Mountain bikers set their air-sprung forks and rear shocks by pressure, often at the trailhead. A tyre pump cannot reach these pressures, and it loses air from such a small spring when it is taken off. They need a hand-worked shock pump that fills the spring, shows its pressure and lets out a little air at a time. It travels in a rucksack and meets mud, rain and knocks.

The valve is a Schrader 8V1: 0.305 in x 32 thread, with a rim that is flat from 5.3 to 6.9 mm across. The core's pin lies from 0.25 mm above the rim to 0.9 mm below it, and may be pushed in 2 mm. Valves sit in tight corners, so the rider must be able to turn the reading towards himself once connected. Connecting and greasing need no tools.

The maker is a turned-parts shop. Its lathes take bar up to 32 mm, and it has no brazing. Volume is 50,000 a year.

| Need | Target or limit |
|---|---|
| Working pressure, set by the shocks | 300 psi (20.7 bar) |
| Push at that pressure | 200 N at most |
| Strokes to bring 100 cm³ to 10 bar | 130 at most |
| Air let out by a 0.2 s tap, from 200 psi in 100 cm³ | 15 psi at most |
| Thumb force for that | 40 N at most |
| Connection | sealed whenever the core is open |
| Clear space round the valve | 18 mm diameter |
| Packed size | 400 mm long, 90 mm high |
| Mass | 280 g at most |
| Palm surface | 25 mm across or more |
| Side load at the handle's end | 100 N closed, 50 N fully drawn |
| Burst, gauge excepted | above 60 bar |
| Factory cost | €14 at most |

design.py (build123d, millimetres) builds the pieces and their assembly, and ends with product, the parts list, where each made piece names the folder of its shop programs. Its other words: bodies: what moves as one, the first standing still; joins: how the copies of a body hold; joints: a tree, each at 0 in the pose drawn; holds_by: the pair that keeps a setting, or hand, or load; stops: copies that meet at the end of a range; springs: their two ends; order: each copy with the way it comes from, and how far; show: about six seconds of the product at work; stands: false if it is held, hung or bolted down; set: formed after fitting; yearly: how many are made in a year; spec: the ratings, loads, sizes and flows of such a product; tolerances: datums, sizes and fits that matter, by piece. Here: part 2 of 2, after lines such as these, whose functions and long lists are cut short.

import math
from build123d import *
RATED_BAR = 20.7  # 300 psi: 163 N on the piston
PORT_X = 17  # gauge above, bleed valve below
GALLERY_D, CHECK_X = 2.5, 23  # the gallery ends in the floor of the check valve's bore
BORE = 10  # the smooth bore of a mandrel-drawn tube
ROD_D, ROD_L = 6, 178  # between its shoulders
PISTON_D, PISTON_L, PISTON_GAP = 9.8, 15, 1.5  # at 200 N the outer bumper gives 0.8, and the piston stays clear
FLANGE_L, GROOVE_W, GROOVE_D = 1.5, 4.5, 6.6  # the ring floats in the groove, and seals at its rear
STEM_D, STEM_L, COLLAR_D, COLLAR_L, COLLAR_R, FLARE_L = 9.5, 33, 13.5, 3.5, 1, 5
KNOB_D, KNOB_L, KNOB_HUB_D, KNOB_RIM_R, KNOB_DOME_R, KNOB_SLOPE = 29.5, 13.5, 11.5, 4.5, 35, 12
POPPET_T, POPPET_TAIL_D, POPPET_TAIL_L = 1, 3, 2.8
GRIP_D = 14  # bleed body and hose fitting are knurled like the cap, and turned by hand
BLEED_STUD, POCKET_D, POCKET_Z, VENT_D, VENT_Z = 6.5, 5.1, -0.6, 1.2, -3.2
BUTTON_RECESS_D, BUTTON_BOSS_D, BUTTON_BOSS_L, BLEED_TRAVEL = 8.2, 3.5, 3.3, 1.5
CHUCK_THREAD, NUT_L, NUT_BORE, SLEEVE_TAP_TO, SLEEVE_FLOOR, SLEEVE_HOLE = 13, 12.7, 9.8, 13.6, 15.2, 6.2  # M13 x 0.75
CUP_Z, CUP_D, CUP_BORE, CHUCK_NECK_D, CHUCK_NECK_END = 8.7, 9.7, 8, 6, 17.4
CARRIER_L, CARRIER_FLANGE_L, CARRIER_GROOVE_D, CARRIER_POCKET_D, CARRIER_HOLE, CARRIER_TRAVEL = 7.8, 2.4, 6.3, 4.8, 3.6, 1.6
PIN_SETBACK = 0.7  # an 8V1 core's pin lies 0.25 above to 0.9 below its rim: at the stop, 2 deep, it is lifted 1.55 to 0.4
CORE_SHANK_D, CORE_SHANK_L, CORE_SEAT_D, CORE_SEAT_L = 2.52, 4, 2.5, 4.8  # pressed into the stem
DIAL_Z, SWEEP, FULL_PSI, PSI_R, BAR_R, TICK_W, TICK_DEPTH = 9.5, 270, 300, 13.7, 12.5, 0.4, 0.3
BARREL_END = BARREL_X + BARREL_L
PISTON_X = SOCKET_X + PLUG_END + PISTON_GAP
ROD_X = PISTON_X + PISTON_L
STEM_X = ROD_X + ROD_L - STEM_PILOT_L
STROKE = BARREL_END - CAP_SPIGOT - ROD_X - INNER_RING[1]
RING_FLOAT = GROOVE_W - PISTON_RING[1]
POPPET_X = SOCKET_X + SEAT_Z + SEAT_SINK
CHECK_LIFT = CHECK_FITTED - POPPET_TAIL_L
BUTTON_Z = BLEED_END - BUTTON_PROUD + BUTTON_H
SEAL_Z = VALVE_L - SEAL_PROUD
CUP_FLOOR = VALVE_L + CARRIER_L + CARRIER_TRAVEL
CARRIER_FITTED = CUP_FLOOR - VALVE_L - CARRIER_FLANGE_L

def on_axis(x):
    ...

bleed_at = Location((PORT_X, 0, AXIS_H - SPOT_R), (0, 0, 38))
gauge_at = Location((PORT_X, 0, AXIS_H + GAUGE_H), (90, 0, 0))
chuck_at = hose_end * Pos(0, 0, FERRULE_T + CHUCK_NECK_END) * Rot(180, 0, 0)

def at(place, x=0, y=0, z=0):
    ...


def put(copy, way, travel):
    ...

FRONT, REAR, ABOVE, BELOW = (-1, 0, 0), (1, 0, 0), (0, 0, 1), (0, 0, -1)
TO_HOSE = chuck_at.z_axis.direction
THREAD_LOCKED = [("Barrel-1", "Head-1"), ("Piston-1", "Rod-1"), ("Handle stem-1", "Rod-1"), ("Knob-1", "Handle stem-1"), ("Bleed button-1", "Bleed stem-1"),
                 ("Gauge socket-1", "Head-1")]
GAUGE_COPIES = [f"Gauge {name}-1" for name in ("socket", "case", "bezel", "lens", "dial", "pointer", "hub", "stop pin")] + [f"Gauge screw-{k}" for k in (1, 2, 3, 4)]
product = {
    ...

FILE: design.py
    "bodies": {
        "frame": ["Head-1"],
        "plunger": ["Rod-1", "Piston-1", "Inner bumper-1", "Outer bumper-1", "Handle stem-1", "Knob-1"],  # the outer bumper is only captive on the rod
        "ring": ["Piston ring-1"],
        "poppet": ["Check poppet-1", "Check seal-1"],
        "button": ["Bleed stem-1", "Bleed seal-1", "Bleed button-1"],
        "hose": ["Hose stem-1", "Swivel seal-1", "Hose-1", "Ferrule-1", "Ferrule-2", "Chuck stem-1", "Core pin-1"],
        "carrier": ["Seal carrier-1", "Carrier seal-1", "Face seal-1"],
        "chuck": ["Chuck nut-1", "Chuck sleeve-1"],
        "pointer": ["Gauge pointer-1", "Gauge hub-1"],
    },

    "joins": [["Ferrule-1", "Hose-1", "crimp"], ["Ferrule-2", "Hose-1", "crimp"], ["Hose-1", "Hose stem-1", "crimp"], ["Hose-1", "Chuck stem-1", "crimp"],
              ["Core pin-1", "Chuck stem-1", "press"],
              # within the bought gauge, drawn size on size
              ["Gauge bezel-1", "Gauge case-1", "crimp"], ["Gauge stop pin-1", "Gauge dial-1", "press"], ["Gauge pointer-1", "Gauge hub-1", "press"],
              *[[*pair, "glue"] for pair in THREAD_LOCKED]],  # glue: these are screwed, with thread lock, which also seals the gauge's thread
    "joints": [
        # plunger, ring, poppet, button and carrier are round, and may also turn idly
        {"name": "stroke", "type": "slide", "on": "frame", "moves": "plunger", "at": at(on_axis(BARREL_END)), "axis": REAR, "range": [0, STROKE], "holds_by": "hand"},
        {"name": "intake", "type": "slide", "on": "plunger", "moves": "ring", "at": at(on_axis(PISTON_X + FLANGE_L)), "axis": FRONT,
         "range": [0, RING_FLOAT], "holds_by": "load"},  # the bore's friction drags the ring across, and the air seats it
        {"name": "check", "type": "slide", "on": "frame", "moves": "poppet", "at": at(on_axis(POPPET_X)), "axis": FRONT, "range": [0, CHECK_LIFT]},
        {"name": "bleed", "type": "slide", "on": "frame", "moves": "button", "at": at(bleed_at), "axis": ABOVE, "range": [0, BLEED_TRAVEL]},
        {"name": "hose swivel", "type": "hinge", "on": "frame", "moves": "hose", "at": at(on_axis(0)), "axis": REAR, "holds_by": ["Swivel seal-1", "Head-1"]},
        {"name": "swivel", "type": "hinge", "on": "hose", "moves": "chuck", "at": at(chuck_at, z=NUT_L), "axis": list(TO_HOSE)},
        {"name": "seating", "type": "slide", "on": "hose", "moves": "carrier", "at": at(chuck_at, z=CUP_Z), "axis": list(TO_HOSE), "range": [0, CARRIER_TRAVEL]},
        {"name": "reading", "type": "hinge", "on": "frame", "moves": "pointer", "at": at(gauge_at, z=DIAL_Z), "axis": [0, 1, 0], "range": [0, SWEEP], "holds_by": "load"},
    ],
    "stops": [
        {"joint": "stroke", "at": 0, "between": ["Outer bumper-1", "Guide cap-1"]},
        {"joint": "stroke", "at": STROKE, "between": ["Inner bumper-1", "Guide cap-1"]},
        {"joint": "check", "at": 0, "between": ["Check seal-1", "Check body-1"]},
        {"joint": "check", "at": CHECK_LIFT, "between": ["Check poppet-1", "Head-1"]},
        {"joint": "bleed", "at": 0, "between": ["Bleed seal-1", "Bleed body-1"]},
        {"joint": "bleed", "at": BLEED_TRAVEL, "between": ["Bleed button-1", "Bleed body-1"]},
        {"joint": "seating", "at": 0, "between": ["Seal carrier-1", "Chuck nut-1"]},
        {"joint": "seating", "at": CARRIER_TRAVEL, "between": ["Seal carrier-1", "Chuck stem-1"]},
        {"joint": "reading", "at": 0, "between": ["Gauge pointer-1", "Gauge stop pin-1"]},
    ],
    "springs": [
        {"copy": "Check spring-1", "from": ["frame", at(on_axis(CHECK_X))], "to": ["poppet", at(on_axis(POPPET_X - POPPET_T))]},
        {"copy": "Bleed spring-1", "from": ["frame", at(bleed_at, z=POCKET_Z)], "to": ["button", at(bleed_at, z=BUTTON_Z)]},
        {"copy": "Carrier spring-1", "from": ["hose", at(chuck_at, z=CUP_FLOOR)], "to": ["carrier", at(chuck_at, z=CUP_FLOOR - CARRIER_FITTED)]},
    ],
    "order": [
        # threaded pieces are screwed along these straight moves, and O-rings are stretched over what lies in their way
        {"put": ["Head-1"]},
        {"group": "poppet", "steps": [{"put": ["Check poppet-1"]}, put("Check seal-1", REAR, 5)]},
        {"group": "check valve", "steps": [
            {"put": ["Check body-1"]}, put("Port seal-2", FRONT, 4), put("Barrel seal-1", REAR, 4), put("@poppet", FRONT, 8), put("Check spring-1", FRONT, 6)]},
        put("@check valve", REAR, 25), put("Barrel-1", REAR, 18),
        {"group": "bleed valve", "steps": [
            {"put": ["Bleed stem-1"]}, put("Bleed seal-1", BELOW, 16), put("Bleed body-1", BELOW, 18), put("Port seal-1", ABOVE, 10),
            put("Bleed spring-1", BELOW, 12), put("Bleed button-1", BELOW, 10)]},
        put("@bleed valve", BELOW, 15),
        {"group": "plunger", "steps": [
            {"put": ["Piston-1"]}, put("Piston ring-1", FRONT, 8), put("Rod-1", REAR, 12), put("Inner bumper-1", REAR, 195),
            put("Guide cap-1", REAR, 46), put("Outer bumper-1", REAR, 24), put("Handle stem-1", REAR, 20), put("Knob-1", REAR, 12)]},
        put("@plunger", REAR, 180),
        {"group": "carrier", "steps": [{"put": ["Seal carrier-1"]}, put("Carrier seal-1", TO_HOSE, 4), put("Face seal-1", -TO_HOSE, 4)]},
        {"group": "chuck", "steps": [
            {"put": ["Chuck stem-1"]}, put("Core pin-1", -TO_HOSE, 14), put("Carrier spring-1", -TO_HOSE, 10), put("@carrier", -TO_HOSE, 10),
            put("Chuck sleeve-1", TO_HOSE, 22), put("Chuck nut-1", -TO_HOSE, 12)]},
        {"group": "hose end", "steps": [{"put": ["Hose stem-1"]}, put("Swivel seal-1", REAR, 4), put("Hose fitting-1", FRONT, 24)]},
        {"group": "hose", "steps": [
            {"put": ["Hose-1"]}, put("Ferrule-1", REAR, 12), put("Ferrule-2", -TO_HOSE, 12), put("@hose end", REAR, 12), put("@chuck", -TO_HOSE, 12)]},
        put("@hose", FRONT, 14),
        {"put": GAUGE_COPIES, "from": ABOVE, "travel": 10},
    ],

    "show": [
        {"move": {"hose swivel": -90}, "seconds": 0.5},
        {"move": {"swivel": 720, "seating": CARRIER_TRAVEL}, "seconds": 0.7},
        {"move": {"stroke": STROKE, "intake": RING_FLOAT}, "seconds": 0.9},
        {"move": {"stroke": 0, "intake": 0, "check": CHECK_LIFT, "reading": 110}, "seconds": 0.9},
        {"move": {"stroke": STROKE, "intake": RING_FLOAT, "check": 0}, "seconds": 0.9},
        {"move": {"stroke": 0, "intake": 0, "check": CHECK_LIFT, "reading": 210}, "seconds": 0.9},
        {"move": {"check": 0, "bleed": BLEED_TRAVEL}, "seconds": 0.3},
        {"move": {"reading": 180}, "seconds": 0.6},
        {"move": {"bleed": 0}, "seconds": 0.3},
        {"move": {"swivel": 0, "seating": 0, "hose swivel": 0, "reading": 0}, "seconds": 0.8},
    ],
    "tolerances": {"Core pin": {"features": [{"at": [CORE_SHANK_D / 2, 0, CORE_SHANK_L / 2], "size": "h6"}]}},
    "spec": {
        "size": [360, None, 80],
        "grams": 247,
        "use": "bicycle",
        "mates": [["Chuck nut-1", "0.305-32"]],
        # the 100 N across the knob is a knock on the closed pump; drawn out, it is rated for 50 N
        "loads": [{"in": copy, "bar": RATED_BAR} for copy in ("Barrel-1", "Head-1", "Hose-1")]
                 + [{"on": "Knob-1", "newtons": newtons, "way": way, "at": at(on_axis(STEM_X + STEM_L + KNOB_L))}
                    for newtons, way in ((200, FRONT), (200, REAR), (100, BELOW))],
        # the output is the piston's push on the air
        "work": [{"drive": "stroke", "by": "arm", "out": "stroke", "travel": STROKE, "newtons": round(RATED_BAR / 10 * math.pi * BORE ** 2 / 4)}],
        "flows": [
            # intake, delivery, bleed; the intake draws at room pressure, and is shut against the rated one
            {"of": "air", "bar": RATED_BAR, "in": at(on_axis(ROD_X + 10), y=(ROD_D + BORE) / 4), "out": at(on_axis(PISTON_X - PISTON_GAP / 2)),
             "open": {"intake": RING_FLOAT}, "shut": {"intake": 0}},
            {"of": "air", "bar": RATED_BAR, "in": at(on_axis(PISTON_X - PISTON_GAP / 2)), "out": at(chuck_at, z=SEAL_Z + PIN_SETBACK / 2),
             "open": {"check": CHECK_LIFT, "seating": CARRIER_TRAVEL}, "shut": {"check": 0}},
            {"of": "air", "bar": RATED_BAR, "in": at(on_axis(PORT_X), x=-2), "out": at(bleed_at, y=GRIP_D / 2 - 1, z=VENT_Z),
             "open": {"bleed": BLEED_TRAVEL}, "shut": {"bleed": 0}},
        ],
    },
}
